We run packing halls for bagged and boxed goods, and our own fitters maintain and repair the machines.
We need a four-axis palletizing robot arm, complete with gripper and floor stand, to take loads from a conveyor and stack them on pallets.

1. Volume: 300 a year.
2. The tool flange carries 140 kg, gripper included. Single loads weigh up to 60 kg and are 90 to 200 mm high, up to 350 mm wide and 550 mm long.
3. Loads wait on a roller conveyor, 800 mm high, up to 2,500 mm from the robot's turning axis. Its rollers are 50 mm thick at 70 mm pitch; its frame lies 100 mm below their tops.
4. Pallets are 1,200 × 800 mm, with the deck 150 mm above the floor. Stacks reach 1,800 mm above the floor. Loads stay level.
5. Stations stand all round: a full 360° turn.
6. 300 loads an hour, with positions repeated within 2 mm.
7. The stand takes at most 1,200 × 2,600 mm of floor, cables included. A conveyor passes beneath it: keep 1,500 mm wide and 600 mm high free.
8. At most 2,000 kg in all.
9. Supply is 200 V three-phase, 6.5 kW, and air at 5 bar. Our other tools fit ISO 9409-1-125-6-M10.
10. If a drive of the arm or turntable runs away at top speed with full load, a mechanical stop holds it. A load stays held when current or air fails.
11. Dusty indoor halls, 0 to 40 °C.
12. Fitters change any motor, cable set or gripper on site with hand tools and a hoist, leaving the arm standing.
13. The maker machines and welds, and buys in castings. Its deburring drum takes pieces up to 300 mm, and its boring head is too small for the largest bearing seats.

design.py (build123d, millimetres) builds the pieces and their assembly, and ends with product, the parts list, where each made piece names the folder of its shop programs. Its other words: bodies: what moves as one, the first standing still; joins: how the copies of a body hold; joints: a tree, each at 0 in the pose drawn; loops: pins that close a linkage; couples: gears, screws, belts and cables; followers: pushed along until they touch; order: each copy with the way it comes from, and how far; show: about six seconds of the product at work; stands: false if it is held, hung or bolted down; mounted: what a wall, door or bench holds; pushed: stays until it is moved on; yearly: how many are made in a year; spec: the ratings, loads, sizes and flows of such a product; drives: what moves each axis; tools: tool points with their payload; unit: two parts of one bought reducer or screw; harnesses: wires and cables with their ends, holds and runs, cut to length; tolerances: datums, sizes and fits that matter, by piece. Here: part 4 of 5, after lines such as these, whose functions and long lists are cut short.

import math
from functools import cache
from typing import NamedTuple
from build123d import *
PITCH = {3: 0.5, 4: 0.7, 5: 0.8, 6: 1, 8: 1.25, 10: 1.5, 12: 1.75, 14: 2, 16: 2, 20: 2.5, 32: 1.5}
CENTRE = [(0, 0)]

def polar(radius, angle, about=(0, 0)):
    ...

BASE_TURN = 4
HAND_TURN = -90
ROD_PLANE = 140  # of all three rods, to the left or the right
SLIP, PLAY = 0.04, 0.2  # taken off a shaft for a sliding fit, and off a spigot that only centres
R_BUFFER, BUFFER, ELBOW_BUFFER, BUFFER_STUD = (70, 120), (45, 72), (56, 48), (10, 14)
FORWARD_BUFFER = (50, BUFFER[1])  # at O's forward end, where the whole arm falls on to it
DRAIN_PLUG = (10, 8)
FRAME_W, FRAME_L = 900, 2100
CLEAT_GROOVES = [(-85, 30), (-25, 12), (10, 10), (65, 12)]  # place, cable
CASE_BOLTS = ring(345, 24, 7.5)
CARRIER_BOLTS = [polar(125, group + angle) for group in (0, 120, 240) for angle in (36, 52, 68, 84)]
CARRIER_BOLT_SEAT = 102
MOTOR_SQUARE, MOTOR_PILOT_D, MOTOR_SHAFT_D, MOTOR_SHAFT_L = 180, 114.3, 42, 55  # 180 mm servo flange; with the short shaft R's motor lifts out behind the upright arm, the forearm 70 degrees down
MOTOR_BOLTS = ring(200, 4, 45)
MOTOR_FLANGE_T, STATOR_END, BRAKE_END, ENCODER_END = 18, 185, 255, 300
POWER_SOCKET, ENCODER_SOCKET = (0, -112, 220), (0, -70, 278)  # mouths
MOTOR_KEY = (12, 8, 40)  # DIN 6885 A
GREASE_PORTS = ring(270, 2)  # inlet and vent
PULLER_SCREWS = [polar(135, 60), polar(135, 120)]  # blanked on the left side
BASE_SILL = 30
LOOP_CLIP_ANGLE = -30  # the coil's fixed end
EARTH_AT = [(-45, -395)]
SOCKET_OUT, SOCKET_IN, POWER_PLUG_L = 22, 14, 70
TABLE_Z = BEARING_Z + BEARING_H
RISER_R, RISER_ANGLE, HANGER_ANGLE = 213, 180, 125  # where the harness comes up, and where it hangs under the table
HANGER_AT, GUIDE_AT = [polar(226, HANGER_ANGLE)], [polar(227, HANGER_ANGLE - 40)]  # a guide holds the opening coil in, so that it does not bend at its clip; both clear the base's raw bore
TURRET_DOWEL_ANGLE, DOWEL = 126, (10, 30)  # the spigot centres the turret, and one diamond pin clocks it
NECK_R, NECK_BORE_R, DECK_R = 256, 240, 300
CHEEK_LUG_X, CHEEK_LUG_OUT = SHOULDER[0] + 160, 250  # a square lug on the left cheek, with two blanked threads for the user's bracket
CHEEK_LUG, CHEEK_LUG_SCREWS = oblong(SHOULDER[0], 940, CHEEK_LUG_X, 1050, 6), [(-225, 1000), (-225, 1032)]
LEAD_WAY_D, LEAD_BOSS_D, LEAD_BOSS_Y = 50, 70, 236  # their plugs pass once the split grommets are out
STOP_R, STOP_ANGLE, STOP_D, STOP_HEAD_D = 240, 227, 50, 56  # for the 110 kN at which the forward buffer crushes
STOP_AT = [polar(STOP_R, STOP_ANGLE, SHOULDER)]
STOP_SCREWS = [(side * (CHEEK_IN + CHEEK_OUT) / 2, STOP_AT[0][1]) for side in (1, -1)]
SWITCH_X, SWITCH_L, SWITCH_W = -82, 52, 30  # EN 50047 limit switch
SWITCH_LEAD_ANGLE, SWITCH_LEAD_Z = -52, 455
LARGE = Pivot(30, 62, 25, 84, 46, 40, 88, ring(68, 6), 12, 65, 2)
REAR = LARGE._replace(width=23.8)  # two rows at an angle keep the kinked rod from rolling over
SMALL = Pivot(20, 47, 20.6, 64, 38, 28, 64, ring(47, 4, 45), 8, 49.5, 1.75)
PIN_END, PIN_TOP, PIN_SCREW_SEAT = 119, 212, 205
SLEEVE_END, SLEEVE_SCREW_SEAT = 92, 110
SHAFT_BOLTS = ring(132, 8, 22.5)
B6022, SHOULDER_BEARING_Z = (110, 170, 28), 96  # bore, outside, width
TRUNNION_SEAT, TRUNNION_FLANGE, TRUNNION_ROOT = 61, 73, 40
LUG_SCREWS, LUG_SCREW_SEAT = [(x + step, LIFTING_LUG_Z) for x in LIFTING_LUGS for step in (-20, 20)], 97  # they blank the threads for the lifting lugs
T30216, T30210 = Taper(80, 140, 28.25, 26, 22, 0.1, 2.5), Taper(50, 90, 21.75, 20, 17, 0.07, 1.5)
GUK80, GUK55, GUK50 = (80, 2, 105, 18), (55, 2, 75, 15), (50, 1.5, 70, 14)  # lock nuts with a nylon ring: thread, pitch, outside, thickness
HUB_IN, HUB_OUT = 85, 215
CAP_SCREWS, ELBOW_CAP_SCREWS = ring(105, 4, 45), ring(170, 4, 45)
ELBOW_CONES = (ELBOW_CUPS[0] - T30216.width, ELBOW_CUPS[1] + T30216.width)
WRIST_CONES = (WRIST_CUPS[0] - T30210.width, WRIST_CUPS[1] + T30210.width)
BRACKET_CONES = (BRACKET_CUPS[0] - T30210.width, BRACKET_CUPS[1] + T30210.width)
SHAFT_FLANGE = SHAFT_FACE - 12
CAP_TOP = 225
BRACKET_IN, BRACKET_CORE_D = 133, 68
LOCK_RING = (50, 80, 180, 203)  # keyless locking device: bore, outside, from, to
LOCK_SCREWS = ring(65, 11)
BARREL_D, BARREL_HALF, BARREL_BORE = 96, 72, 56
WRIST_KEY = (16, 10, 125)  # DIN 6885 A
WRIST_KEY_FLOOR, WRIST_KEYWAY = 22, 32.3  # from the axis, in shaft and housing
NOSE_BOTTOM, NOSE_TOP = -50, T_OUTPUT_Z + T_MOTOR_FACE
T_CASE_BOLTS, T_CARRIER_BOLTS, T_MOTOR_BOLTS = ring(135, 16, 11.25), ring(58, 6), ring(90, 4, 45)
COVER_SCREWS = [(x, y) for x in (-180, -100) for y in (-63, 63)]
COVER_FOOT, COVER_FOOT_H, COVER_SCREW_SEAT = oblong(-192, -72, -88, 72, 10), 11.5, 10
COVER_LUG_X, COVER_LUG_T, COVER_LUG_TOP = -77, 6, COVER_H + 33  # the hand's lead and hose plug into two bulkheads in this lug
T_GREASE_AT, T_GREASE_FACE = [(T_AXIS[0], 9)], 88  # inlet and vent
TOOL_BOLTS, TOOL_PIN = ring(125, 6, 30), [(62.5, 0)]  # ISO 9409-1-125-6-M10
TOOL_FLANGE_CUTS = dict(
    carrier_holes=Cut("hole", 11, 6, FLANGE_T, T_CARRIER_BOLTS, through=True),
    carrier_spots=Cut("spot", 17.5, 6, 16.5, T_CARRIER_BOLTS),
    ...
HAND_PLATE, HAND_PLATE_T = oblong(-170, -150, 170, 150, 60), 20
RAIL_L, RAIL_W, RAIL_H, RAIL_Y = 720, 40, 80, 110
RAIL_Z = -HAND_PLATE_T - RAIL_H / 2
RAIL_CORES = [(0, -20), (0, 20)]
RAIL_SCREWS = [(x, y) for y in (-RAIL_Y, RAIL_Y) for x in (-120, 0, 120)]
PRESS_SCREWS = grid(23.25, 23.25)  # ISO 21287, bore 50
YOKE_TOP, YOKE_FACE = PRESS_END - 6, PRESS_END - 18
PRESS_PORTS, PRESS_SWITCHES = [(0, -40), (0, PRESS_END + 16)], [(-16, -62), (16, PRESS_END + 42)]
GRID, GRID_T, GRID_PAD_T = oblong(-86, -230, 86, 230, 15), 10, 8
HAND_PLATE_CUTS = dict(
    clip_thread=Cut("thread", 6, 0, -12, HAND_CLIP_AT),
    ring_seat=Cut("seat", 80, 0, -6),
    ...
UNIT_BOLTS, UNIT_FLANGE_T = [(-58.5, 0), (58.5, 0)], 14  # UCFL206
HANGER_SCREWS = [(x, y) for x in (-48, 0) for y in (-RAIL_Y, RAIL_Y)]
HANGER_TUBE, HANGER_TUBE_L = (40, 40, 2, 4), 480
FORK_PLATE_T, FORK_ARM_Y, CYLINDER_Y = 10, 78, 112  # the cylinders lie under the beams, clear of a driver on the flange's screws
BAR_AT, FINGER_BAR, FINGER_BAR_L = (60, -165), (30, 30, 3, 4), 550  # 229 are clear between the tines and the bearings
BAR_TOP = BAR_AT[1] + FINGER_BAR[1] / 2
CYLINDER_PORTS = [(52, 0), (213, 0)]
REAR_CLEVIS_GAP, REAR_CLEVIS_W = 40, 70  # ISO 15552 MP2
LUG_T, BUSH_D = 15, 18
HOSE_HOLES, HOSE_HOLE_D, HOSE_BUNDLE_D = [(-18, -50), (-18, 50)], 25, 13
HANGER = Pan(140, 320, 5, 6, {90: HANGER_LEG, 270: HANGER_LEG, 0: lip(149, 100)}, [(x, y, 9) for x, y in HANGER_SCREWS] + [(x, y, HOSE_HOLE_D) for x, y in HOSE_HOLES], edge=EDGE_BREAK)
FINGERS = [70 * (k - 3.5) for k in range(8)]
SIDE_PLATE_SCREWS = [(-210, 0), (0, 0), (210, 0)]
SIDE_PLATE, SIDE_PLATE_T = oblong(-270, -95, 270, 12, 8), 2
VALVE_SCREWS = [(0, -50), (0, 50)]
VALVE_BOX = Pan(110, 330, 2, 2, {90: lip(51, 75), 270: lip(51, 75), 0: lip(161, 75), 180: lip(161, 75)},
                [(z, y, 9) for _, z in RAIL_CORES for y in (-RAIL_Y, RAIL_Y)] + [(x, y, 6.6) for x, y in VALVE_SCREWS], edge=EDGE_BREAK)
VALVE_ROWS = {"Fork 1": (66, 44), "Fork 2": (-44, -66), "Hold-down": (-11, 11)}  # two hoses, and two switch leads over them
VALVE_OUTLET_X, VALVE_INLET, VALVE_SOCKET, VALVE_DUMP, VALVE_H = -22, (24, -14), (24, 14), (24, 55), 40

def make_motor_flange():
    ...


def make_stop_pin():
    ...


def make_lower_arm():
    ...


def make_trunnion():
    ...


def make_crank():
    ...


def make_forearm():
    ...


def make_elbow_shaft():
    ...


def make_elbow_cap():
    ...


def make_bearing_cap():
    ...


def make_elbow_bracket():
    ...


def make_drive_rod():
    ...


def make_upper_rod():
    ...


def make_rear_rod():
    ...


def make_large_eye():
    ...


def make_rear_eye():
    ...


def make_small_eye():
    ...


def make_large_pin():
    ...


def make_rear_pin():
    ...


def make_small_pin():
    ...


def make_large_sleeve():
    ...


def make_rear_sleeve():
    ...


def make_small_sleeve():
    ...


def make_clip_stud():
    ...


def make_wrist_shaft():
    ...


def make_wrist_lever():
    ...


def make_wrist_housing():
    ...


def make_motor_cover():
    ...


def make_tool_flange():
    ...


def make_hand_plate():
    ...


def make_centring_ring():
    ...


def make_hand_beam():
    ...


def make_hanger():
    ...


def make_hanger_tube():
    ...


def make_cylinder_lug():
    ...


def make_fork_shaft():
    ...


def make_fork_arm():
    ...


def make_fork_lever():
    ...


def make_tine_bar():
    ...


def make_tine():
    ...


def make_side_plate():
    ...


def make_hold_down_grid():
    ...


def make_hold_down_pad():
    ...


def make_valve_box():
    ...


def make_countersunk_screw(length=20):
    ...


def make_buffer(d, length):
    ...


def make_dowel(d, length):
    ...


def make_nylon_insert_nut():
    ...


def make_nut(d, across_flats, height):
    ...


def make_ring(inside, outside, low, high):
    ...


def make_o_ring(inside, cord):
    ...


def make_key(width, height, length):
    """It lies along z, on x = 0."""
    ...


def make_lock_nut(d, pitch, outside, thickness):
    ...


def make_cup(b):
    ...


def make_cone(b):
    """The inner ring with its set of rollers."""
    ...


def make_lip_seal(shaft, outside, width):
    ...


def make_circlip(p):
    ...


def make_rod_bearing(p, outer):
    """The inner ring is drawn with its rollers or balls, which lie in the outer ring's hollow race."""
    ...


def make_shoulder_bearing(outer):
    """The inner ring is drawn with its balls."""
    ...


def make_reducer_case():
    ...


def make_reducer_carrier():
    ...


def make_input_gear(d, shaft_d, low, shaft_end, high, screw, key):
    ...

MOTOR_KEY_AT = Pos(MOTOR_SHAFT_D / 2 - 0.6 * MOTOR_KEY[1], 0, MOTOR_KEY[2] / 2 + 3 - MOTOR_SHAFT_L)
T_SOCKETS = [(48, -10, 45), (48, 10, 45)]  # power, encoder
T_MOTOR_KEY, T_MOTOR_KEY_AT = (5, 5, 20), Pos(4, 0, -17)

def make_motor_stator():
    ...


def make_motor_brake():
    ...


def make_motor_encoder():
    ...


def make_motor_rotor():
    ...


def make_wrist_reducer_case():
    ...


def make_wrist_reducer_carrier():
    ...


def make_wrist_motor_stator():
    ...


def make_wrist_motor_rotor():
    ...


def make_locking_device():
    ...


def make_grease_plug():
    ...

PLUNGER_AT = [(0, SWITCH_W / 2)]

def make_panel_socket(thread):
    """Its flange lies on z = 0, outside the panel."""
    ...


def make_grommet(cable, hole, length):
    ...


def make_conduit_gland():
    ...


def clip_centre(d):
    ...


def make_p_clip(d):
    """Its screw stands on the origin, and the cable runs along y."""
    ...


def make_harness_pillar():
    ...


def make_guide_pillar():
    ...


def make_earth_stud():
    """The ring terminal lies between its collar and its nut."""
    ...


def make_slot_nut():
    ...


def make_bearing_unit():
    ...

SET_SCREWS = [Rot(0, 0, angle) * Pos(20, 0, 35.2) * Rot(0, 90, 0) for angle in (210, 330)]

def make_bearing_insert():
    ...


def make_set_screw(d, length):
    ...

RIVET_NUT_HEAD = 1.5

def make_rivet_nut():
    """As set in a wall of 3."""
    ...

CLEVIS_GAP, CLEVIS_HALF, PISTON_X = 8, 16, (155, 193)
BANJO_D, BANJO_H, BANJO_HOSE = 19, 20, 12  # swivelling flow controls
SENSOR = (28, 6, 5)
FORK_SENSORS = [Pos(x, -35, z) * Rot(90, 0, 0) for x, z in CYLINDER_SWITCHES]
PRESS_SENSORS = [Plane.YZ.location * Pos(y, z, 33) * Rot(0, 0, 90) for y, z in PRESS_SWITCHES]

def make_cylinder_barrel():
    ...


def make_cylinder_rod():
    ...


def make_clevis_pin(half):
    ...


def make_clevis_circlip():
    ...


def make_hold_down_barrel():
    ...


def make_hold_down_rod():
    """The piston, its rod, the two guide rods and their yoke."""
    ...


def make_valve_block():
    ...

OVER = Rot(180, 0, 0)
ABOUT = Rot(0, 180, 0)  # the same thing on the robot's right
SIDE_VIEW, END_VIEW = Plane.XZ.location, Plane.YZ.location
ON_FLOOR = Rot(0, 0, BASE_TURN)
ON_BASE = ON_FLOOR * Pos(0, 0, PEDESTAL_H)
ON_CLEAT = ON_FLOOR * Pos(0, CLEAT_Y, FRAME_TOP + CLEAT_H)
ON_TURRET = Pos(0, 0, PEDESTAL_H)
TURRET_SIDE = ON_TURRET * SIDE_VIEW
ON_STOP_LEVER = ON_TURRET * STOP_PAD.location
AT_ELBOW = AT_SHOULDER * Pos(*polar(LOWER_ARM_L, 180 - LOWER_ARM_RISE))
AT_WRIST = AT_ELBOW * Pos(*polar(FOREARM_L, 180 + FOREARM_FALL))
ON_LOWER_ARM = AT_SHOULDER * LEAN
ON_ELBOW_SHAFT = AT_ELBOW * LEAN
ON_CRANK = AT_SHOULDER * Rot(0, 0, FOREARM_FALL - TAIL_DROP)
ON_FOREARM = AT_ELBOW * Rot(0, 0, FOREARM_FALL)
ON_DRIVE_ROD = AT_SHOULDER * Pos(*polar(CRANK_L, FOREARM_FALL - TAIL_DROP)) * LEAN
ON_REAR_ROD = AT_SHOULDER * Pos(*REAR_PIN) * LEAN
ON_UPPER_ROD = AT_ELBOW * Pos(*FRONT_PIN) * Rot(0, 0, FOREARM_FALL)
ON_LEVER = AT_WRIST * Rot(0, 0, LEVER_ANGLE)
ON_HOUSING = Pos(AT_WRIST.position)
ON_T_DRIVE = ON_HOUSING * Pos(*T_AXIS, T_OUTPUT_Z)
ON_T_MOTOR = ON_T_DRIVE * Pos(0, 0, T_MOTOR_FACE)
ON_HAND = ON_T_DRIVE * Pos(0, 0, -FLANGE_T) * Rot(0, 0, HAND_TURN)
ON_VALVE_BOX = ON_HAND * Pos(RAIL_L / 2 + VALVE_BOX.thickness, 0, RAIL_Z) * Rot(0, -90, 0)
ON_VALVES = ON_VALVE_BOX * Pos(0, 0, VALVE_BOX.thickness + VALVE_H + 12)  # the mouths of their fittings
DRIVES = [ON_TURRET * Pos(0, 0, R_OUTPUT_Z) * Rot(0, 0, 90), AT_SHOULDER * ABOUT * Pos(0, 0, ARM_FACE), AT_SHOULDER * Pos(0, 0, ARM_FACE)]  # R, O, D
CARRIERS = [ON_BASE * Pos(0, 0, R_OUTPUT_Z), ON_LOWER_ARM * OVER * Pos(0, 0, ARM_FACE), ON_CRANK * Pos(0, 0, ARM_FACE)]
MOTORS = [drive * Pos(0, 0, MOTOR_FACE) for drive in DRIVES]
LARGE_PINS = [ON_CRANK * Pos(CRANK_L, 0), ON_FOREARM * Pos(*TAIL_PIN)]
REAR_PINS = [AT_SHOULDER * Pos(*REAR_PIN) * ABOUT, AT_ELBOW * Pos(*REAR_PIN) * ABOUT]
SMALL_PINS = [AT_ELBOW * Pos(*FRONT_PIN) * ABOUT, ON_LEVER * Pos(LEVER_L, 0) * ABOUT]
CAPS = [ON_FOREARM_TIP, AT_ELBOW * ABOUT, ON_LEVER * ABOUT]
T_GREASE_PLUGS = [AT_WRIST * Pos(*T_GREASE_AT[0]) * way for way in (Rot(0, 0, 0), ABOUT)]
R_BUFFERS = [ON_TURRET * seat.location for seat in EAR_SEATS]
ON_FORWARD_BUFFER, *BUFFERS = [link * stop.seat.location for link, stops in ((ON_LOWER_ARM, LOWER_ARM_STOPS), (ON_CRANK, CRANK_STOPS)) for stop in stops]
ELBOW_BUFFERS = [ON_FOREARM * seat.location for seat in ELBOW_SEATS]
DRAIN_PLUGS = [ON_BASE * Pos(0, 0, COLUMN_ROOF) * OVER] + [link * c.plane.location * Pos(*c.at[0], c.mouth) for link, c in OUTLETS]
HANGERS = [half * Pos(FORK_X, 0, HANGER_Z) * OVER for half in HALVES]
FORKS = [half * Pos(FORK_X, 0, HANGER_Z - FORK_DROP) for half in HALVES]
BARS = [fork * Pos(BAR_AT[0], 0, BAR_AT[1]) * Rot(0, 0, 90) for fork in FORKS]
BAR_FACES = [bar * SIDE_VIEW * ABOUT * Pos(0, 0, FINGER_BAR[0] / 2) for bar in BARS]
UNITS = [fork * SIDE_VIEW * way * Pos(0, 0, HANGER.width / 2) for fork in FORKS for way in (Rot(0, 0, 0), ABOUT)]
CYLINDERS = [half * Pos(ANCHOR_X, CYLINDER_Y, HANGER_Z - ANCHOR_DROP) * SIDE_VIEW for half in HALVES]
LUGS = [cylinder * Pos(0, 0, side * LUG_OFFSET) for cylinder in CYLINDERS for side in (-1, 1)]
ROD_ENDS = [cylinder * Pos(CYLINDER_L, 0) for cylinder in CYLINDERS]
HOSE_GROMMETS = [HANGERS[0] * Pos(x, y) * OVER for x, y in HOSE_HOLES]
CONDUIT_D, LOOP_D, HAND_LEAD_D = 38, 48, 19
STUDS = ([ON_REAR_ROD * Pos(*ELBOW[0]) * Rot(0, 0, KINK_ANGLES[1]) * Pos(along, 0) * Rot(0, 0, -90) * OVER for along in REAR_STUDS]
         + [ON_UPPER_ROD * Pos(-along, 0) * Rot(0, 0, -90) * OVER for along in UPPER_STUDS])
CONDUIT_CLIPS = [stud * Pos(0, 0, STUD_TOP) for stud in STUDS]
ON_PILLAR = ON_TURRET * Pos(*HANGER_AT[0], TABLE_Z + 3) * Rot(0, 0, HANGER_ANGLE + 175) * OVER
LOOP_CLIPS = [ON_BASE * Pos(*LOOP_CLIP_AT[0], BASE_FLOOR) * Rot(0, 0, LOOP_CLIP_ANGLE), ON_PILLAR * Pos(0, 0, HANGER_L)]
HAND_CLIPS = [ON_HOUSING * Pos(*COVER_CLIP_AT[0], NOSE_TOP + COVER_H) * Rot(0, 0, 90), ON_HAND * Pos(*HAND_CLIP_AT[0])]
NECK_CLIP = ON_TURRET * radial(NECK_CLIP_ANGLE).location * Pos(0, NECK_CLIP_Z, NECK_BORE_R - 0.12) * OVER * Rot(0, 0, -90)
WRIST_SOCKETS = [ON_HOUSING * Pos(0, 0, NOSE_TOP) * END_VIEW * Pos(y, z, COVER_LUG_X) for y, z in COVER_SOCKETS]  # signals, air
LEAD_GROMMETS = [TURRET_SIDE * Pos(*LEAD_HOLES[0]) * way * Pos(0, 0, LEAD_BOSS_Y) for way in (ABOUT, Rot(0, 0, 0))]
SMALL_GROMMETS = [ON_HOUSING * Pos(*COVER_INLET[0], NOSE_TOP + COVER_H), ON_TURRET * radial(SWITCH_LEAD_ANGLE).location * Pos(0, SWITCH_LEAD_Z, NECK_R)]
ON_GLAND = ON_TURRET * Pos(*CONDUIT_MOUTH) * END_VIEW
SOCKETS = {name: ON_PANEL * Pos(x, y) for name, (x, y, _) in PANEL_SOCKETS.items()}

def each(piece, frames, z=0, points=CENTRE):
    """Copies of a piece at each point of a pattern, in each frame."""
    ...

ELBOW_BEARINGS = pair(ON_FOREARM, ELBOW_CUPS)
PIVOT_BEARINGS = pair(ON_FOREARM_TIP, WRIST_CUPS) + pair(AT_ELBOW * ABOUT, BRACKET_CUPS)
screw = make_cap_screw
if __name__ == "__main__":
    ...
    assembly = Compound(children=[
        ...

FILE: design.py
        *each(make_buffer(*R_BUFFER), R_BUFFERS),  # Turret buffer
        *each(make_stop_pin(), [TURRET_SIDE * Pos(*STOP_AT[0]) * way for way in (ABOUT, Rot(0, 0, 0))]),  # Stop pin
        ON_FORWARD_BUFFER * make_buffer(*FORWARD_BUFFER),  # Forward buffer-1
        *each(make_buffer(*BUFFER), BUFFERS),  # Stop buffer
        *each(make_buffer(*ELBOW_BUFFER), ELBOW_BUFFERS),  # Elbow buffer
        *each(make_set_screw(8, 12), [ON_TURRET * END_VIEW * Pos(y, z, STOP_AT[0][0]) * OVER for y, z in STOP_SCREWS], (STOP_D - SLIP) / 2 + 12),  # Stop screw

        *each(make_reducer_case(), DRIVES),  # Reducer case
        *each(make_reducer_carrier(), CARRIERS),  # Reducer carrier
        *each(screw(16, 130), CARRIERS, CARRIER_BOLT_SEAT, CARRIER_BOLTS),  # Carrier screw
        *each(make_o_ring(322.5, 3), DRIVES, 129.1),  # Reducer O ring
        *each(make_motor_flange(), DRIVES),  # Motor flange
        *each(screw(12, 90), MOTORS, 0, CASE_BOLTS),  # Case screw
        *each(screw(8, 10), MOTORS[2], 0, PULLER_SCREWS),  # Small blanking screw
        *each(screw(8, 10), ON_TURRET * END_VIEW, CHEEK_LUG_X - 0.4, CHEEK_LUG_SCREWS),  # Small blanking screw

        *each(make_grease_plug(), MOTORS, 0, GREASE_PORTS),  # Grease plug
        *each(make_set_screw(*DRAIN_PLUG), DRAIN_PLUGS),  # Drain plug
        *each(make_o_ring(115, 3), MOTORS, -1.15),  # Motor O ring
        *each(make_motor_stator(), MOTORS),  # Main motor stator
        *each(make_motor_brake(), MOTORS),  # Main motor brake
        *each(make_motor_encoder(), MOTORS),  # Main motor encoder
        *each(make_motor_rotor(), MOTORS),  # Main motor rotor
        *each(make_key(*MOTOR_KEY), [motor * MOTOR_KEY_AT for motor in MOTORS]),  # Motor key
        *each(make_input_gear(62, MOTOR_SHAFT_D, -MOTOR_SHAFT_L - 14, -MOTOR_SHAFT_L, -9, 10, MOTOR_KEY), MOTORS),  # Input gear
        *each(screw(10, 30), [motor * OVER for motor in MOTORS], MOTOR_SHAFT_L + 14),  # Input gear screw
        *each(screw(12, 30), MOTORS, MOTOR_FLANGE_T, MOTOR_BOLTS),  # Motor screw

        ON_LOWER_ARM * make_lower_arm(),  # Lower arm-1
        *each(screw(12, 16), [ON_LOWER_ARM * SIDE_VIEW * Pos(x, y) * OVER for x, y in LUG_SCREWS], LUG_SCREW_SEAT),  # Blanking screw
        ON_LOWER_ARM * make_trunnion(),  # Trunnion-1
        *each(screw(10, 30), ON_LOWER_ARM, TRUNNION_FLANGE, SHAFT_BOLTS),  # Trunnion screw
        *each(make_shoulder_bearing(False), ON_LOWER_ARM, SHOULDER_BEARING_Z),  # Shoulder bearing inner ring
        *each(make_shoulder_bearing(True), ON_CRANK, SHOULDER_BEARING_Z),  # Shoulder bearing outer ring
        ON_CRANK * make_crank(),  # Crank-1
        ON_ELBOW_SHAFT * make_elbow_shaft(),  # Elbow shaft-1
        *each(screw(10, 30), ON_ELBOW_SHAFT * OVER, -SHAFT_FLANGE, SHAFT_BOLTS),  # Elbow shaft screw
        ON_FOREARM * make_forearm(),  # Forearm-1
        *each(make_cup(T30216), ELBOW_BEARINGS),  # Elbow bearing cup
        *each(make_cone(T30216), ELBOW_BEARINGS),  # Elbow bearing cone
        *each(make_lip_seal(100, 140, 12), ON_FOREARM, HUB_IN + 1),  # Elbow seal
        *each(make_lock_nut(*GUK80), ON_ELBOW_SHAFT, ELBOW_CONES[1]),  # Elbow lock nut
        ON_FOREARM * make_elbow_cap(),  # Elbow cap-1
        AT_ELBOW * make_elbow_bracket(),  # Elbow bracket-1
        *each(make_cup(T30210), PIVOT_BEARINGS),  # Pivot bearing cup
        *each(make_cone(T30210), PIVOT_BEARINGS),  # Pivot bearing cone
        *each(make_lip_seal(70, 90, 10), [CAPS[0] * Pos(0, 0, HUB_IN + 1), CAPS[1] * Pos(0, 0, BRACKET_IN + 1)]),  # Pivot seal
        *each(make_lock_nut(*GUK50), [CAPS[0] * Pos(0, 0, WRIST_CONES[1]), CAPS[1] * Pos(0, 0, BRACKET_CONES[1])]),  # Pivot lock nut
        *each(make_bearing_cap(), CAPS),  # Bearing cap
        *each(make_countersunk_screw(), CAPS, CAP_TOP, CAP_SCREWS),  # Cap screw
        *each(make_countersunk_screw(), ON_FOREARM, HUB_OUT + 1, ELBOW_CAP_SCREWS),  # Cap screw

        ON_DRIVE_ROD * Pos(0, 0, ROD_PLANE) * make_drive_rod(),  # Drive rod-1
        ON_REAR_ROD * Pos(0, 0, -ROD_PLANE) * make_rear_rod(),  # Rear levelling rod-1
        ON_UPPER_ROD * Pos(0, 0, -ROD_PLANE) * make_upper_rod(),  # Upper levelling rod-1
        *each(make_large_eye(), LARGE_PINS),  # Large eye
        *each(make_rod_bearing(LARGE, True), LARGE_PINS),  # Large rod bearing outer ring
        *each(make_rod_bearing(LARGE, False), LARGE_PINS),  # Large rod bearing inner ring
        *each(make_circlip(LARGE), LARGE_PINS),  # Large circlip
        *each(make_large_pin(), LARGE_PINS),  # Large pin
        *each(make_large_sleeve(), LARGE_PINS),  # Large sleeve
        *each(screw(12, 30), [pin * OVER for pin in LARGE_PINS], -SLEEVE_SCREW_SEAT),  # Large sleeve screw
        *each(screw(6, 16), LARGE_PINS, PIN_SCREW_SEAT, LARGE.head_screws),  # Large pin screw
        *each(make_rear_eye(), REAR_PINS),  # Rear eye
        *each(make_rod_bearing(REAR, True), REAR_PINS),  # Rear rod bearing outer ring
        *each(make_rod_bearing(REAR, False), REAR_PINS),  # Rear rod bearing inner ring
        *each(make_circlip(REAR), REAR_PINS),  # Rear circlip
        *each(make_rear_pin(), REAR_PINS),  # Rear pin
        *each(make_rear_sleeve(), REAR_PINS),  # Rear sleeve
        *each(screw(12, 30), [pin * OVER for pin in REAR_PINS], -SLEEVE_SCREW_SEAT),  # Rear sleeve screw
        *each(screw(6, 16), REAR_PINS, PIN_SCREW_SEAT, REAR.head_screws),  # Rear pin screw
        *each(make_small_eye(), SMALL_PINS),  # Small eye
        *each(make_rod_bearing(SMALL, True), SMALL_PINS),  # Small rod bearing outer ring
        *each(make_rod_bearing(SMALL, False), SMALL_PINS),  # Small rod bearing inner ring
        *each(make_circlip(SMALL), SMALL_PINS),  # Small circlip
        *each(make_small_pin(), SMALL_PINS),  # Small pin
        *each(make_small_sleeve(), SMALL_PINS),  # Small sleeve
        *each(screw(8, 22), [pin * OVER for pin in SMALL_PINS], -SLEEVE_SCREW_SEAT),  # Small sleeve screw
        *each(screw(6, 16), SMALL_PINS, PIN_SCREW_SEAT, SMALL.head_screws),  # Small pin screw

        AT_WRIST * Rot(0, 0, 90) * make_wrist_shaft(),  # Wrist shaft-1
        AT_WRIST * Rot(0, 0, 90) * Pos(WRIST_KEY_FLOOR, 0) * make_key(*WRIST_KEY),  # Wrist key-1
        ON_HOUSING * make_wrist_housing(),  # Wrist housing-1
        *each(make_lock_nut(*GUK55), CAPS[2], BARREL_HALF),  # Wrist lock nut
        ON_LEVER * make_wrist_lever(),  # Wrist lever-1
        CAPS[2] * make_locking_device(),  # Collision clamp-1
        *each(screw(8, 22), CAPS[2], LOCK_RING[3], LOCK_SCREWS),  # Collision clamp screw
        ON_T_DRIVE * make_wrist_reducer_case(),  # Wrist reducer case-1
        ON_T_DRIVE * Rot(0, 0, HAND_TURN) * make_wrist_reducer_carrier(),  # Wrist reducer carrier-1
        *each(make_o_ring(119.5, 2.5), ON_T_DRIVE, 57.7),  # Wrist O ring
        *each(screw(6, 35), ON_T_DRIVE * OVER, -12, T_CASE_BOLTS),  # Wrist case screw
        ON_T_MOTOR * make_wrist_motor_stator(),  # Wrist motor stator-1
        ON_T_MOTOR * make_wrist_motor_rotor(),  # Wrist motor rotor-1
        ON_T_MOTOR * T_MOTOR_KEY_AT * make_key(*T_MOTOR_KEY),  # Wrist motor key-1
        ON_T_MOTOR * make_input_gear(22, 14, -38, -30, -5, 5, T_MOTOR_KEY),  # Wrist input gear-1
        *each(screw(5, 16), ON_T_MOTOR * OVER, 38),  # Wrist gear screw
        *each(make_o_ring(70, 2), ON_T_MOTOR, -0.75),  # Wrist motor O ring
        *each(make_grease_plug(), T_GREASE_PLUGS, T_GREASE_FACE),  # Grease plug
        *each(screw(6, 16), ON_T_MOTOR, 8, T_MOTOR_BOLTS),  # Wrist motor screw
        ON_HOUSING * Pos(0, 0, NOSE_TOP) * make_motor_cover(),  # Motor cover-1
        *each(screw(6, 20), ON_HOUSING, NOSE_TOP + COVER_SCREW_SEAT, COVER_SCREWS),  # Motor cover screw
        ON_HAND * make_tool_flange(),  # Tool flange-1
        *each(screw(10, 25), ON_HAND * OVER, -TOOL_FLANGE_CUTS["carrier_spots"].floor, T_CARRIER_BOLTS),  # Tool flange screw

        ON_HAND * make_hand_plate(),  # Hand plate-1
        ON_HAND * make_centring_ring(),  # Centring ring-1
        *each(make_dowel(*DOWEL), ON_HAND, -18, TOOL_PIN),  # Hand dowel
        *each(screw(10, 35), ON_HAND * OVER, HAND_PLATE_T, TOOL_BOLTS),  # Hand screw
        *each(make_hand_beam(), ON_HAND, RAIL_Z, [(0, -RAIL_Y), (0, RAIL_Y)]),  # Hand beam
        *each(make_slot_nut(), ON_HAND, -HAND_PLATE_T, RAIL_SCREWS),  # Slot nut
        *each(make_slot_nut(), HANGERS, 0, HANGER_SCREWS),  # Slot nut
        *each(screw(8, 20), ON_HAND, HAND_PLATE_CUTS["rail_spots"].floor, RAIL_SCREWS),  # Beam screw
        *each(make_hanger(), HANGERS),  # Hanger
        *each(screw(8, 16), HANGERS, HANGER.thickness, HANGER_SCREWS),  # Hanger screw
        *each(make_hanger_tube(), [hanger * Pos((HANGER.length + HANGER_TUBE[0]) / 2, 0) * Rot(0, 0, 90) for hanger in HANGERS], 45),  # Hanger tube
        *each(make_cylinder_lug(), LUGS, -LUG_T / 2),  # Cylinder lug
        *each(make_bearing_unit(), UNITS),  # Fork bearing housing
        *each(make_bearing_insert(), UNITS),  # Fork bearing insert
        *each(make_set_screw(6, 5), [unit * place for unit in UNITS for place in SET_SCREWS]),  # Set screw
        *each(screw(14, 40), UNITS, UNIT_FLANGE_T, UNIT_BOLTS),  # Fork bearing screw
        *each(make_nylon_insert_nut(), [unit * OVER for unit in UNITS], HANGER.thickness, UNIT_BOLTS),  # Fork bearing nut
        *each(make_fork_shaft(), [fork * SIDE_VIEW for fork in FORKS]),  # Fork shaft
        *each(make_fork_arm(), [fork * Pos(0, y) * SIDE_VIEW for fork in FORKS for y in (-FORK_ARM_Y, FORK_ARM_Y)], -FORK_PLATE_T / 2),  # Fork arm
        *each(make_fork_lever(), [fork * Pos(0, CYLINDER_Y) * SIDE_VIEW for fork in FORKS], -LUG_T / 2),  # Fork lever
        *each(make_tine_bar(), BARS),  # Tine bar
        *each(make_tine(), FORKS, BAR_TOP + 5, [(BAR_AT[0], y) for y in FINGERS]),  # Tine
        *each(make_rivet_nut(), BAR_FACES, 0, SIDE_PLATE_SCREWS),  # Rivet nut
        *each(make_side_plate(), BAR_FACES, RIVET_NUT_HEAD),  # Side plate
        *each(screw(6, 16), BAR_FACES, RIVET_NUT_HEAD + SIDE_PLATE_T, SIDE_PLATE_SCREWS),  # Side plate screw
        *each(make_cylinder_barrel(), CYLINDERS),  # Cylinder barrel
        *each(make_cylinder_rod(), CYLINDERS),  # Cylinder rod
        *each(make_ring(16, BUSH_D, 0, LUG_T), LUGS + ROD_ENDS, -LUG_T / 2),  # Clevis bush
        *each(make_clevis_pin(REAR_CLEVIS_W / 2), CYLINDERS),  # Anchor pin
        *each(make_clevis_pin(CLEVIS_HALF), ROD_ENDS),  # Clevis pin
        *each(make_clevis_circlip(), [pin * Rot(0, 0, 90) for pin in CYLINDERS], -REAR_CLEVIS_W / 2 - 1.55),  # Clevis circlip
        *each(make_clevis_circlip(), [pin * Rot(0, 0, 90) for pin in ROD_ENDS], -CLEVIS_HALF - 1.55),  # Clevis circlip
        ON_HAND * make_hold_down_barrel(),  # Hold-down barrel-1
        ON_HAND * make_hold_down_rod(),  # Hold-down rod-1
        *each(screw(8, 20), ON_HAND, HAND_PLATE_CUTS["cylinder_spots"].floor, PRESS_SCREWS),  # Hold-down screw
        ON_HAND * Pos(0, 0, YOKE_FACE - GRID_T) * make_hold_down_grid(),  # Hold-down grid-1
        ON_HAND * Pos(0, 0, YOKE_FACE - GRID_T - GRID_PAD_T) * make_hold_down_pad(),  # Hold-down pad-1
        *each(screw(6, 20), ON_HAND * OVER, GRID_T - YOKE_FACE, PRESS_SCREWS),  # Grid screw
        *each(make_grommet(HOSE_BUNDLE_D, HOSE_HOLE_D, HANGER.thickness), HOSE_GROMMETS),  # Hose grommet
        ON_VALVE_BOX * make_valve_box(),  # Valve box-1
        *each(screw(8, 16), ON_VALVE_BOX * OVER, 0, [(z, y) for _, z in RAIL_CORES for y in (-RAIL_Y, RAIL_Y)]),  # Valve box screw
        *each(make_valve_block(), ON_VALVE_BOX, VALVE_BOX.thickness),  # Valve block
        *each(screw(6, 12), ON_VALVE_BOX * OVER, 0, VALVE_SCREWS),  # Valve screw

        *each(make_earth_stud(), ON_BASE, BASE_SILL, EARTH_AT),  # Earth stud
        ON_PILLAR * make_harness_pillar(),  # Harness pillar-1
        ON_TURRET * Pos(*GUIDE_AT[0], TABLE_Z + 3) * OVER * make_guide_pillar(),  # Guide pillar-1
        *each(make_p_clip(LOOP_D), LOOP_CLIPS),  # Loop clip
        *each(make_clip_stud(), STUDS),  # Clip stud
        *each(make_p_clip(CONDUIT_D), CONDUIT_CLIPS),  # Conduit clip
        *each(make_p_clip(HAND_LEAD_D), HAND_CLIPS),  # Hand lead clip
        NECK_CLIP * make_p_clip(HAND_LEAD_D),  # Neck clip-1
        *each(screw(6, 12), [*LOOP_CLIPS, *CONDUIT_CLIPS, *HAND_CLIPS, NECK_CLIP], 2.5),  # Clip screw
        WRIST_SOCKETS[0] * make_panel_socket(16),  # Hand socket-1
        *each(make_nut(16, 19, 2.8), WRIST_SOCKETS, COVER_LUG_T),  # Air bulkhead nut
        *each(make_grommet(20, LEAD_WAY_D, 14), LEAD_GROMMETS),  # Lead grommet
        *each(make_grommet(10, 20, 5), SMALL_GROMMETS),  # Small grommet
        ON_GLAND * make_conduit_gland(),  # Conduit gland-1
    ])


# ================================================================ wiring

def spot(frame, x=0, y=0, z=0):
    return [round(v, 3) for v in (frame * Pos(x, y, z)).position]


def way(frame, x=0, y=0, z=1):
    return [round(v, 6) for v in ((frame * Pos(x, y, z)).position - frame.position).normalized()]


def move(frame, x, y, z):
    return [round(v, 3) for v in (frame * Pos(x, y, z)).position - frame.position]


def plug(on, by, frame, at=(0, 0, 0), out=(0, 0, 1), exit=None, **more):
    return {"on": on, "by": by, "at": spot(frame, *at), "out": way(frame, *out), **({"exit": way(frame, *exit)} if exit else {}), **more}


def clip(by, frame, d):
    return {"by": by, "at": spot(frame, *clip_centre(d)), "along": way(frame, 0, 1, 0)}


def breakout(frame, at, along):
    return {"at": spot(frame, *at), "along": way(frame, *along)}


def points(frame, *places):
    return [spot(frame, *place) for place in places]


def round_r(*places):
    """Points about the R axis: radius, angle, height above the mounting face."""
    return [spot(ON_TURRET, *polar(radius, angle), z) for radius, angle, z in places]


def covered(cover, *via):
    return {"via": list(via), "cover": cover}


# The cabinet holds the breakers, the drivers with their overload trips, and the stop circuit; its contactors cut the motor power and drop the brakes.
#   200 V three-phase, from one servo amplifier each: R, O and D 42 A at rated torque (110 A peak), T 2.6 A (8 A peak), by the power socket
#   24 V, from the brake relays: the brakes of R, O and D, 1 A each, by the power socket
#   5 V, from the amplifiers: four encoders, 0.15 A each, with their serial lines, by the encoder socket
#   24 V stop chain, two channels: the overtravel switch of R, 0.1 A each, by the signal socket
#   3.6 V, from the battery board: the encoders' backup, 0.1 mA each
#   24 V, from the PLC: four valve coils, 0.13 A each, and the hand's six cylinder switches and its pressure switch, by the signal socket
#   air, 5 bar: by the bulkhead to the valves and on to the three cylinders
# Without current the valves stay as they are, so nothing moves. Piloted check valves at the forks' closing ports keep the load held, even if a hose bursts.
# Before work on the hand the dump valve vents it, except for the forks' closing sides: each is vented by hand at its check valve.
# The arm lifts only with both forks shut, the air up, and the hold-down short of its stroke's end.
MOTOR_WIRES = {"R": (14, 42), "O": (14, 42), "D": (14, 42), "T": (0.75, 2.6)}  # mm2, A
PHASES = {"U": "red", "V": "white", "W": "black", "PE": "green-yellow"}
BRAKE_LINES = {"BRAKE+": "yellow", "BRAKE-": "blue"}
ENCODER_LINES = {"5V": "red", "0V": "black", "S+": "blue", "S-": "white"}
HAND_LINES = {"HAND 24V": "brown", "HAND 0V": "blue", "SHUT": "white", "OPEN": "green", "PRESS": "pink", "RELEASE": "yellow",
              "FORKS SHUT": "black", "FORKS OPEN": "grey", "GRID UP": "red", "NO LOAD": "violet", "AIR UP": "orange"}
STOP_LINES = {"STOP1 IN": "brown", "STOP1 OUT": "white", "STOP2 IN": "blue", "STOP2 OUT": "black"}

# Three harnesses are renewed each on its own. The base's parts from the arm's at four plug pairs behind R's motor, and the arm's from the hand's at the wrist.
HAND_CABLE, HOSE = {"kind": "12x0.25 robot cable", "d": 7.4}, {"kind": "PU hose 10x6.5", "d": 10}


def motor_wires(axis, source, first_pin, to):
    size, amps = MOTOR_WIRES[axis]
    ratings = {line: [f"{size} mm2 {colour} PTFE flex 600 V", amps * (line != "PE")] for line, colour in PHASES.items()}
    ratings |= {line: [f"0.5 mm2 {colour} flex", 1] for line, colour in BRAKE_LINES.items() if axis != "T"}
    return [[f"{axis} {line}", f"{source}.{first_pin + n}", f"{to}.{n + 1}", *rating] for n, (line, rating) in enumerate(ratings.items())]


def encoder_cable(axis, source, first_pin, to):
    return {"kind": "4x0.25 screened twisted-pair robot cable", "d": 5.2, "from": source, "to": to,
            "cores": [[f"{axis} {line}", str(first_pin + n), str(n + 1), colour, 0.15] for n, (line, colour) in enumerate(ENCODER_LINES.items())]}


def backup_wires(axis, source, first_pin, to):
    return [[f"BAT_{axis}", f"{source}.{first_pin}", f"{to}.5", "AWG26 orange flex"], ["GND", f"{source}.{first_pin + 1}", f"{to}.6", "AWG26 grey flex"]]


def hand_cables(signals, air):
    """The hand's cable and its hose, each between two ends."""
    cores = [[line, str(n), str(n), colour, 0.35] for n, (line, colour) in enumerate(HAND_LINES.items(), 1)]
    return [{**HAND_CABLE, "from": signals[0], "to": signals[1], "cores": cores}, {**HOSE, "from": air[0], "to": air[1]}]


PAIRS = {"T motor pair": ("M12 power 4", 178, 512), "T encoder pair": ("M12 8", 178, 537), "hand pair": ("M12 12", 203, 537), "air pair": ("fitting", 203, 512)}  # plug, x, z


def pair_ends(other, side):
    return {name: {"by": by, "body": "turret", "at": spot(ON_TURRET, x, 0, z), "out": way(ON_TURRET, 0, side, 0), "mates": f"{other}.{name}", "after": "Conduit clip-1"}
            for name, (by, x, z) in PAIRS.items()}


base_wires = [["PE", "power.23", "earth.1", "14 mm2 green-yellow PTFE flex 600 V"]]
base_cables = [{"kind": "4x0.34 robot cable", "d": 5.2, "from": "signal", "to": "switch",
                "cores": [[line, str(len(HAND_LINES) + n), str(n), colour, 0.1] for n, (line, colour) in enumerate(STOP_LINES.items(), 1)]},
               *hand_cables(("signal", "hand pair"), ("air", "air pair"))]
for k, axis in enumerate("RODT"):
    motor, encoder = (f"{axis} {end}" + " pair" * (axis == "T") for end in ("motor", "encoder"))
    base_wires += motor_wires(axis, "power", 6 * k + 1, motor) + backup_wires(axis, "battery", 2 * k + 1, encoder)
    base_cables.append(encoder_cable(axis, "encoder", 4 * k + 1, encoder))

POWER_PLUG, POWER_CONTACTS = "heavy-duty 29", {"amps": 46, "mm2": 14}
BELOW = (0, -1, 0)
base_ends = {
    "power": plug("Power socket-1", POWER_PLUG, SOCKETS["power"], (0, 0, SOCKET_IN + POWER_PLUG_L), drawn="Power back shell-1", fitted_in_place=True, **POWER_CONTACTS),
    "encoder": plug("Encoder socket-1", "M23 19", SOCKETS["encoder"], (0, 0, SOCKET_IN)),
    "signal": plug("Signal socket-1", "M23 17", SOCKETS["signal"], (0, 0, SOCKET_IN)),
    "air": plug("Air bulkhead-1", "fitting", SOCKETS["air"], (0, 0, SOCKET_IN)),
    "earth": plug("Earth stud-1", "ring M6", ON_BASE, (*EARTH_AT[0], BASE_SILL + 4), (0.5, 1, 0), row=[0, 0, 1]),
    "battery": {"board": "Battery board-1", "ref": "J1"},
    "R motor": plug("Main motor brake-1", "M40 6", MOTORS[0], POWER_SOCKET, BELOW, (1, 0, -1)),
    "R encoder": plug("Main motor encoder-1", "M17 6", MOTORS[0], ENCODER_SOCKET, BELOW, (1, 0, -0.5)),
    "switch": plug("Limit switch-1", "M12 4", ON_STOP_LEVER, (SWITCH_X - SWITCH_L, *PLUNGER_AT[0]), (-1, 0, 0)),
    **pair_ends("Arm", -1),
}
base_holds = {
    "base branch": breakout(ON_BASE, (215, -255, 50), (1, 0.9, -0.1)),
    "base clip": clip("Loop clip-1", LOOP_CLIPS[0], LOOP_D),
    "table clip": clip("Loop clip-2", LOOP_CLIPS[1], LOOP_D) | {"after": "@turntable"},
    "neck branch": breakout(ON_TURRET, (*polar(RISER_R, RISER_ANGLE), 365), (0, 0, 1)),
    "rear branch": breakout(ON_TURRET, (-30, 175, 430), (1, 0.1, 0)),
    "neck clip": clip("Neck clip-1", NECK_CLIP, HAND_LEAD_D) | {"after": "@turret"},
}
COIL = [(178 + 157 * math.exp(-(a / 130) ** 1.3), BASE_TURN + LOOP_CLIP_ANGLE + a, max(46, 0.31 * a - 162)) for a in range(40, 850, 40)]
base_runs = [  # the leads in the base let the panel come 120 forward, where its plugs are in reach
    covered("sleeve", "power", 415, *points(ON_BASE, (-70, -290, 115), (20, -300, 130), (120, -305, 95)), "base branch"),
    covered("sleeve", "encoder", 330, *points(ON_BASE, (5, -312, 70), (80, -330, 45), (150, -315, 45)), "base branch"),
    covered("sleeve", "battery", 380, "base branch"),
    ["power", 220, "earth"],
    ["signal", 260, "base branch"],
    ["air", 345, "base branch"],
    covered("conduit 36", "base branch", 116, "base clip", 2950, *round_r(*COIL), "table clip"),
    covered("braid", "table clip", 362, *round_r((194, 153, 140), (202, 171, 205), (RISER_R, RISER_ANGLE, 280)), "neck branch"),
    covered("braid", "neck branch", 325, *round_r((190, 165, 445), (175, 130, 450)), "rear branch"),
    covered("sleeve", "rear branch", 320, "R motor"),
    covered("sleeve", "rear branch", 380, *points(ON_TURRET, (70, 145, 490), (90, 125, 590)), "R encoder"),
    covered("braid", "neck branch", 480, *round_r((212, -165, 425), (212, -130, 440), (220, -95, 470)), "neck clip"),
    ["neck clip", 285, *round_r((NECK_R, SWITCH_LEAD_ANGLE, SWITCH_LEAD_Z), (330, -48, 490)), "switch"],
    *[covered("sleeve", "neck clip", length, name) for name, length in zip(PAIRS, (205, 220, 230, 260))],
]
for n, axis, side in ((2, "O", 1), (3, "D", -1)):
    base_ends[f"{axis} motor"] = plug(f"Main motor brake-{n}", "M40 6", MOTORS[n - 1], POWER_SOCKET, BELOW)
    base_ends[f"{axis} encoder"] = plug(f"Main motor encoder-{n}", "M17 6", MOTORS[n - 1], ENCODER_SOCKET, BELOW)
    base_holds[f"{axis} branch"] = breakout(LEAD_GROMMETS[n - 2], (0, 0, 130), (0, 0, 1))
    base_runs += [covered("sleeve", "neck branch", 455, *points(ON_TURRET, (-190, side * 45, 470)), *points(LEAD_GROMMETS[n - 2], (0, 0, -75), (0, 0, 10)), f"{axis} branch"),
                  covered("sleeve", f"{axis} branch", 225, f"{axis} motor"), covered("sleeve", f"{axis} branch", 330, f"{axis} encoder")]

arm_ends = {
    **pair_ends("Base", 1),
    "T motor": plug("Wrist motor stator-1", "Mini-Fit 2x2", ON_T_MOTOR, T_SOCKETS[0]),
    "T encoder": plug("Wrist motor stator-1", "Micro-Fit 2x3", ON_T_MOTOR, T_SOCKETS[1]),
    "hand socket": plug("Hand socket-1", "M12 12", WRIST_SOCKETS[0], (0, 0, SOCKET_IN)),
    "air socket": plug("Air bulkhead-2", "fitting", WRIST_SOCKETS[1], (0, 0, SOCKET_IN)),
}

arm_holds = {
    "pair branch": breakout(ON_TURRET, (85, 185, 514), (-0.6, 1, 0)),
    "gland": {"by": "Conduit gland-1", "at": spot(ON_GLAND, z=17), "along": way(ON_GLAND)},
    **{f"rod clip {n}": clip(f"Conduit clip-{n}", frame, CONDUIT_D) for n, frame in enumerate(CONDUIT_CLIPS, 1)},
    "cover grommet": {"by": "Small grommet-1", "at": spot(SMALL_GROMMETS[0]), "along": way(SMALL_GROMMETS[0], 0, 0, -1), "after": "Small grommet-1"},
    "wrist branch": breakout(SMALL_GROMMETS[0], (0, 0, -25), (0, 0, -1)),
}
arm_runs = [
    *[covered("sleeve", name, length, "pair branch") for name, length in zip(PAIRS, (180, 185, 205, 235))],
    covered("braid", "pair branch", 150, *points(ON_TURRET, (80, 240, 514)), "gland"),
    covered("conduit 29", "gland", 1270, *points(ON_TURRET, (340, 270, 600), (385, 265, 800), (250, 255, 1100)), "rod clip 1", 390.5, "rod clip 2", 1160,
            *points(AT_ELBOW, (330, 120, -250), (-110, 125, -250)), "rod clip 3", 390.5, "rod clip 4", 390.5, "rod clip 5"),
    covered("sleeve", "rod clip 5", 640, *points(SMALL_GROMMETS[0], (50, 80, 220), (0, 0, 90)), "cover grommet", 25, "wrist branch"),
    ["wrist branch", 80, "T motor"],
    ["wrist branch", 80, "T encoder"],
    covered("spiral", "rod clip 5", 485, "hand socket"),
    covered("spiral", "rod clip 5", 515, "air socket"),
]

# The coil is clipped into the open base, and under the turntable while that hangs on the crane; the plugs go up through its window one by one.
# Later both clips are reached through the panel's opening, once R has turned the pillar toward it.
harnesses = [
    {"name": "Base", "after": "Earth stud-1", "ends": base_ends, "holds": base_holds, "runs": base_runs, "wires": base_wires, "cables": base_cables},
    {"name": "Arm", "after": "Conduit clip-1", "ends": arm_ends, "holds": arm_holds, "runs": arm_runs,
     "wires": motor_wires("T", "T motor pair", 1, "T motor") + backup_wires("T", "T encoder pair", 5, "T encoder"),
     "cables": [encoder_cable("T", "T encoder pair", 1, "T encoder"), *hand_cables(("hand pair", "hand socket"), ("air pair", "air socket"))]},
    {"name": "Hand lead", "after": "Clip screw-8",
     "ends": {"hand socket": plug("Hand socket-1", "M12 12", WRIST_SOCKETS[0], (0, 0, -SOCKET_OUT), (0, 0, -1)),
              "air socket": plug("Air bulkhead-2", "fitting", WRIST_SOCKETS[1], (0, 0, -SOCKET_OUT), (0, 0, -1)),
              "valves": plug("Valve block-1", "M12 12", ON_VALVES, VALVE_SOCKET),
              "air inlet": plug("Valve block-1", "fitting", ON_VALVES, VALVE_INLET)},
     "holds": {"cover clip": clip("Hand lead clip-1", HAND_CLIPS[0], HAND_LEAD_D), "hand clip": clip("Hand lead clip-2", HAND_CLIPS[1], HAND_LEAD_D)},
     "runs": [["hand socket", 48, "cover clip"],
              ["air socket", 100, "cover clip"],
              covered("spiral", "cover clip", 1010, *points(ON_HOUSING, (-400, 0, 185), (-520, -20, 50), (-435, -80, -70)), "hand clip"),
              ["hand clip", 275, *points(ON_HAND, (130, -30, 12), (200, 14, -15)), "valves"],
              ["hand clip", 285, *points(ON_HAND, (135, -45, 12), (210, -14, -15)), "air inlet"]],
     "cables": hand_cables(("hand socket", "valves"), ("air socket", "air inlet"))},
]

# The lines to the cabinet end at the floor, and have a core for each wire of their socket, which is not listed
FIELD_CABLES = [("power", "Power socket-1", POWER_PLUG, "motor cable, black, screened, 600 V", MOTOR_WIRES["O"][1], 440), ("encoder", "Encoder socket-1", "M23 19", "encoder cable, black, screened pairs", 0.15, 445),
                ("air", "Air bulkhead-1", "fitting", "blue PU hose", 0, 510), ("signal", "Signal socket-1", "M23 17", "control cable, black", 0.35, 445)]
FIELD_DROP = -FRAME_L / 2 - 110
for (name, socket, by, kind, amps, length), (x, d) in zip(FIELD_CABLES, CLEAT_GROOVES):
    drawn = {"drawn": "Power plug-1", **POWER_CONTACTS} if by == POWER_PLUG else {}
    harnesses.append({
        "name": f"Cabinet {name} line", "after": "Cable cleat-1",
        "ends": {"robot": plug(socket, by, SOCKETS[name], (0, 0, -SOCKET_OUT - POWER_PLUG_L * bool(drawn)), (0, 0, -1), **drawn),
                 "cabinet": {"by": "open", "at": spot(ON_FLOOR, x, FIELD_DROP, 20), "out": [0, 0, 1]}},
        "holds": {"cleat": {"by": "Cable cleat-2", "at": spot(ON_CLEAT, x), "along": way(ON_CLEAT, 0, 1, 0), "after": "Cable cleat-2"}},
        "runs": [["robot", length, "cleat", 1050, spot(ON_FLOOR, x, FIELD_DROP, 660), "cabinet"]],
        "cables": [{"kind": kind, "d": d, "from": "cabinet", "to": "robot", "amps": amps}]})


def cylinder_harness(name, barrel, ports, leads, holds, trunk, lengths):
    """Two hoses and two switch leads from the valve block to a cylinder: ports are (frame, way out), and so are leads."""
    ends, runs, cables = {}, [trunk], []
    for n, y, (banjo, out), (sensor, lead) in zip((1, 2), VALVE_ROWS[name], ports, leads):
        ends |= {f"outlet {n}": plug("Valve block-1", "fitting", ON_VALVES, (VALVE_OUTLET_X, y)),
                 f"input {n}": plug("Valve block-1", "M8 3", ON_VALVES, (0, y), keyed="numbered sleeves"),
                 f"port {n}": plug(barrel, "fitting", banjo, polar(BANJO_D / 2, out), (*polar(1, out), 0)),
                 f"switch {n}": plug(barrel, "lead", sensor, (lead * SENSOR[0] / 2, 0, 3), (lead, 0, 0.3))}
        cables += [{"kind": "blue PU hose 6x4", "d": 6, "from": f"outlet {n}", "to": f"port {n}"},
                   {"kind": "3x0.14 sensor cable", "d": 2.9, "from": f"input {n}", "to": f"switch {n}", "amps": 0.01}]
    runs += [[end, length, trunk[0] if end.startswith(("outlet", "input")) else trunk[-1]] for end, length in zip(ends, lengths)]
    return {"name": name, "after": "@valves", "ends": ends, "holds": holds, "runs": runs, "cables": cables}


FORK_FANS = [((138, 54, -160), (-0.6, 0.2, -1)), ((152, -50, -150), (0, 0, -1))]  # place, way
FORK_PORT_WAYS = [(20, 10), (90, 160)]
FORK_LENGTHS = [(79, 64, 115, 80, 315, 260, 115, 80, 160, 175), (79, 49, 115, 80, 100, 105, 115, 80, 195, 140)]
for k, (cylinder, grommet, side) in enumerate(zip(CYLINDERS, HOSE_GROMMETS, (1, -1))):
    harnesses.append(cylinder_harness(
        f"Fork {k + 1}", f"Cylinder barrel-{k + 1}",
        [(cylinder * SIDE_VIEW * Pos(x, y, 37.5 + BANJO_HOSE), out) for (x, y), out in zip(CYLINDER_PORTS, FORK_PORT_WAYS[k])], [(cylinder * place, side) for place in FORK_SENSORS],
        {"valve fan": breakout(ON_HAND, (205, side * 52, -56), (-1, 0, 0)), "cylinder fan": breakout(ON_HAND, *FORK_FANS[k]),
         "grommet": {"by": f"Hose grommet-{k + 1}", "at": spot(grommet, z=-1), "along": way(grommet, 0, 0, -1)}},
        ["valve fan", FORK_LENGTHS[k][0], "grommet", FORK_LENGTHS[k][1], "cylinder fan"], FORK_LENGTHS[k][2:]))
harnesses.append(cylinder_harness(
    "Hold-down", "Hold-down barrel-1", [(ON_HAND * END_VIEW * Pos(y, z, 33 + BANJO_HOSE), out) for (y, z), out in zip(PRESS_PORTS, (-90, 90))],
    [(ON_HAND * place, out) for place, out in zip(PRESS_SENSORS, (-1, 1))],
    {"valve fan": breakout(ON_HAND, (205, 0, -72), (-1, 0, 0)), "cylinder fan": breakout(ON_HAND, (130, 0, -80), (-1, 0, 0))},
    ["valve fan", 78, "cylinder fan"], (110, 80, 105, 110, 110, 80, 175, 155)))


# ================================================================ product

CREAM, FRAME_CREAM, BLUE, HAND_BLUE, GREEN = "#e6e2d0 paint", "#ddd7ad paint", "#7489d8 paint", "#4668b0 paint", "#2f5a4c paint"
BLACK = "blackened steel"


def made(names, material, finish):
    return {name: {"folder": name.lower().replace(" ", "_").replace("-", "_"), "material": material, "finish": finish} for name in names.split(", ")}


def unit(name, material, finish, grams, threads=()):
    return {"bought": name, "material": material, "finish": finish, "grams": grams, "threads": list(threads)}


def tapped(d, mouth, floor, at=CENTRE, pitch=None, male=False):
    return [{"male": male, "d": d, "pitch": pitch or PITCH[d], "from": [x, y, mouth], "to": [x, y, floor]} for x, y in at]


def lock_nut(size, grams):
    return unit(f"self-locking slotted bearing nut GUK with nylon ring, M{size[0]} x {size[1]}", "steel", BLACK, grams, tapped(size[0], 0, size[3], pitch=size[1]))


def copies(name, count, set_number=0):
    """The names of one set of like copies."""
    return [f"{name}-{set_number * count + k + 1}" for k in range(count)]


def named(names, *numbers):
    return [f"{name}-{n}" for n in numbers or (1,) for name in names.split(", ")]


def put(names, way=None, travel=150, **more):
    return {"put": [names] if isinstance(names, str) else names, **({"from": way, "travel": travel} if way else {}), **more}


def group(name, *steps):
    return {"group": name, "steps": list(steps)}


MAIN_MOTOR = "AC servo motor 200 V 5.5 kW 42 A, 35 N m rated at 1500 rpm, 88 N m peak, 3000 rpm at most, flange 180, with absolute encoder and 24 V spring brake 72 N m"
WRIST_MOTOR = "flat AC servo motor 200 V 400 W, 1.27 N m rated at 3000 rpm, 3.8 N m peak, 5000 rpm at most, flange 80, with absolute encoder"
MAIN_REDUCER = "cycloidal reducer RV-450E with angular-contact main bearings, lip seal and input gear, 4410 N m rated, 11025 N m peak"
WRIST_REDUCER = "cycloidal reducer RV-20E with angular-contact main bearings, lip seal and input gear, 167 N m rated, 412 N m peak"
TURNTABLE_BEARING = "bolted crossed roller bearing 500 x 640 x 50, sealed, static 650 kN"
ELBOW_BEARING, PIVOT_BEARING = "taper roller bearing 30216, 80 x 140 x 28.25", "taper roller bearing 30210, 50 x 90 x 21.75"
LARGE_BEARING, SMALL_BEARING = "sealed spherical roller bearing 22206, 30 x 62 x 25, static 60 kN", "sealed double-row ball bearing 3204, 20 x 47 x 20.6, static 12 kN"
REAR_BEARING = "sealed double-row angular-contact ball bearing 3206, 30 x 62 x 23.8, static 20 kN"
SHOULDER_BEARING = "sealed deep groove ball bearing 6022, 110 x 170 x 28, static 73 kN"
FORK_BEARING = "oval flange bearing unit UCFL206, bore 30, with set screws"
CYLINDER = "ISO air cylinder 63 x 80, magnetic piston, 1870 N at 6 bar, rod lengthened by 64, with rod clevis, rear clevis MP2, flow controls, piloted check valve with hand vent at the rear port, pilot pipe from the front port, and two 24 V sensors with M8 leads"
PRESS_CYLINDER = "guided compact air cylinder 50 x 175, magnetic piston, 1180 N at 6 bar, with two guide rods, yoke plate, flow controls and two 24 V sensors with M8 leads"
SWITCH = "limit switch EN 50047, roller plunger with return spring, two positive-opening contacts, 24 V 3 A, M12 socket"
BEARING_STEEL = ("bearing steel 100Cr6", "ground steel")
CAP_SCREW_SIZES = {
    "M3x6": "Board, Rating plate", "M4x40": "Switch", "M5x16": "Wrist gear", "M6x12": "Panel, Valve, Clip", "M6x16": "Large pin, Rear pin, Small pin, Side plate, Wrist motor",
    "M6x20": "Motor cover, Grid", "M6x35": "Wrist case", "M6x60": "Cleat, Guard", "M8x10": "Small blanking", "M8x16": "Hanger, Valve box",
    "M8x20": "Beam, Hold-down", "M8x22": "Small sleeve, Collision clamp",
    "M10x25": "Tool flange", "M10x30": "Input gear, Trunnion, Elbow shaft", "M10x35": "Hand", "M12x16": "Blanking", "M12x30": "Large sleeve, Rear sleeve, Motor", "M12x60": "Inner ring, Stop post",
    "M12x90": "Turret, Case", "M14x40": "Fork bearing", "M16x130": "Carrier", "M20x50": "Base"}
# On the carrier screws the compound also seals the threads; the carriers' faces get liquid gasket.
LOCKED = ("Carrier, Input gear, Wrist gear, Wrist motor, Large sleeve, Rear sleeve, Small sleeve, Large pin, Rear pin, Small pin, Side plate, Hanger, Beam, Valve, Valve box, Clip, "
          "Hold-down, Grid, Switch, Trunnion, Guard").split(", ")

pieces = {
    **made("Side beam, End beam, Cross beam, Pedestal post, Floor plate, End panel, Top plate", "mild steel S235", FRAME_CREAM),
    **made("Base, Turntable", "cast iron", CREAM),
    **made("Turret, Lower arm, Crank, Wrist lever", "ductile iron", CREAM),
    **made("Forearm, Elbow bracket, Wrist housing, Motor cover", "aluminium A356", CREAM),
    **made("Drive rod, Rear levelling rod, Upper levelling rod, Large eye, Rear eye, Small eye, Clip stud, Motor flange", "structural steel S355", CREAM),
    **made("Fork shaft", "structural steel S355", HAND_BLUE),
    **made("Trunnion, Elbow shaft, Wrist shaft", "alloy steel 42CrMo4", "steel"),
    **made("Large pin, Rear pin, Small pin, Stop pin, Stop pivot", "alloy steel 42CrMo4", CREAM),
    **made("Large sleeve, Rear sleeve, Small sleeve, Centring ring", "steel C45", BLACK),
    **made("Tool flange", "steel C45", "zinc steel"),
    **made("Elbow cap, Bearing cap", "aluminium 6061-T6", BLUE),
    **made("Connector panel, Battery cover", "galvanised steel DX51D", "zinc steel"),
    **made("Stop lever, Stop post", "wear steel 450 HB", CREAM),
    **made("Fitting ring", "steel C45", "ground steel"),
    **made("Rating plate", "aluminium 5052-H32", "#23203a paint"),
    **made("Cable cleat, Glide plate, Coil guard", "acetal (POM)", "white plastic"),
    **made("Battery board", "FR4", "green plastic"),
    **made("Hand plate", "aluminium 6061-T6", CREAM),
    **made("Hand beam", "aluminium 6063-T6", "aluminium"),
    **made("Hold-down grid", "aluminium 6061-T6", "aluminium"),
    **made("Hold-down pad", "rubber NBR", "black rubber"),
    **made("Hanger, Hanger tube, Cylinder lug, Fork arm, Fork lever, Tine bar", "mild steel S235", HAND_BLUE),
    **made("Valve box", "steel DC01", HAND_BLUE),
    **made("Side plate", "aluminium 5052-H32", GREEN),
    **made("Tine", "stainless steel 304", "stainless steel"),
    **{f"{name} screw": {"bought": f"ISO4762 {size}" + ", thread lock" * (name in LOCKED), "finish": BLACK} for size, names in CAP_SCREW_SIZES.items() for name in names.split(", ")},
    "Cap screw": {"bought": "ISO10642 M5x20"},
    "Glide screw": {"bought": "ISO10642 M5x16, thread lock"},
    "Battery cover screw": {"bought": "ISO7045 M6x10"},
    "Base washer": {"bought": "ISO7089 M20"},
    "Cleat washer": {"bought": "ISO7089 M6"},
    "Guard washer": {"bought": "ISO7089 M6"},
    "Set screw": {"bought": "ISO4026 M6x5"},
    "Stop screw": {"bought": "ISO4026 M8x12, thread lock"},
    "Clinch nut": {"bought": "CLINCH M6"},
    "Standoff": {"bought": "STANDOFF M3x8"},
    "Fork bearing nut": {"bought": "ISO7040 M14"},
    "Hand dowel": {"bought": "ISO2338 10x30"},
    "Turret diamond pin": unit("hardened diamond locating pin, shank 10 p6 x 14, head 9.92 x 14", "steel", "ground steel", 15),
    "Base diamond pin": unit("hardened diamond locating pin, shank 16 p6 x 14, head 15.92 x 14", "steel", "ground steel", 35),
    "Base dowel": {"bought": "ISO2338 16x45"},
    "Reducer O ring": {"bought": "ORING 322.5x3"},
    "Motor O ring": {"bought": "ORING 115x3"},
    "Wrist O ring": {"bought": "ORING 119.5x2.5"},
    "Wrist motor O ring": {"bought": "ORING 70x2"},
    "Main motor stator": unit(MAIN_MOTOR, "steel and copper", "black paint", 20000),
    "Main motor brake": unit(MAIN_MOTOR, "steel", "black paint", 5500),
    "Main motor encoder": unit(MAIN_MOTOR, "aluminium", "black paint", 500),
    "Main motor rotor": unit(MAIN_MOTOR, "steel", "steel", 9000, tapped(10, -MOTOR_SHAFT_L, 22 - MOTOR_SHAFT_L)),
    "Reducer case": unit(MAIN_REDUCER, "steel", BLACK, 21000),
    "Reducer carrier": unit(MAIN_REDUCER, "steel", "ground steel", 45400),
    "Input gear": unit(MAIN_REDUCER, "steel", "ground steel", 1200),
    "Wrist motor stator": unit(WRIST_MOTOR, "steel and copper", "black paint", 1600),
    "Wrist motor rotor": unit(WRIST_MOTOR, "steel", "steel", 500, tapped(5, -30, -18)),
    "Wrist reducer case": unit(WRIST_REDUCER, "steel", BLACK, 2000),
    "Wrist reducer carrier": unit(WRIST_REDUCER, "steel", "ground steel", 2700, tapped(10, 0, 19, T_CARRIER_BOLTS)),
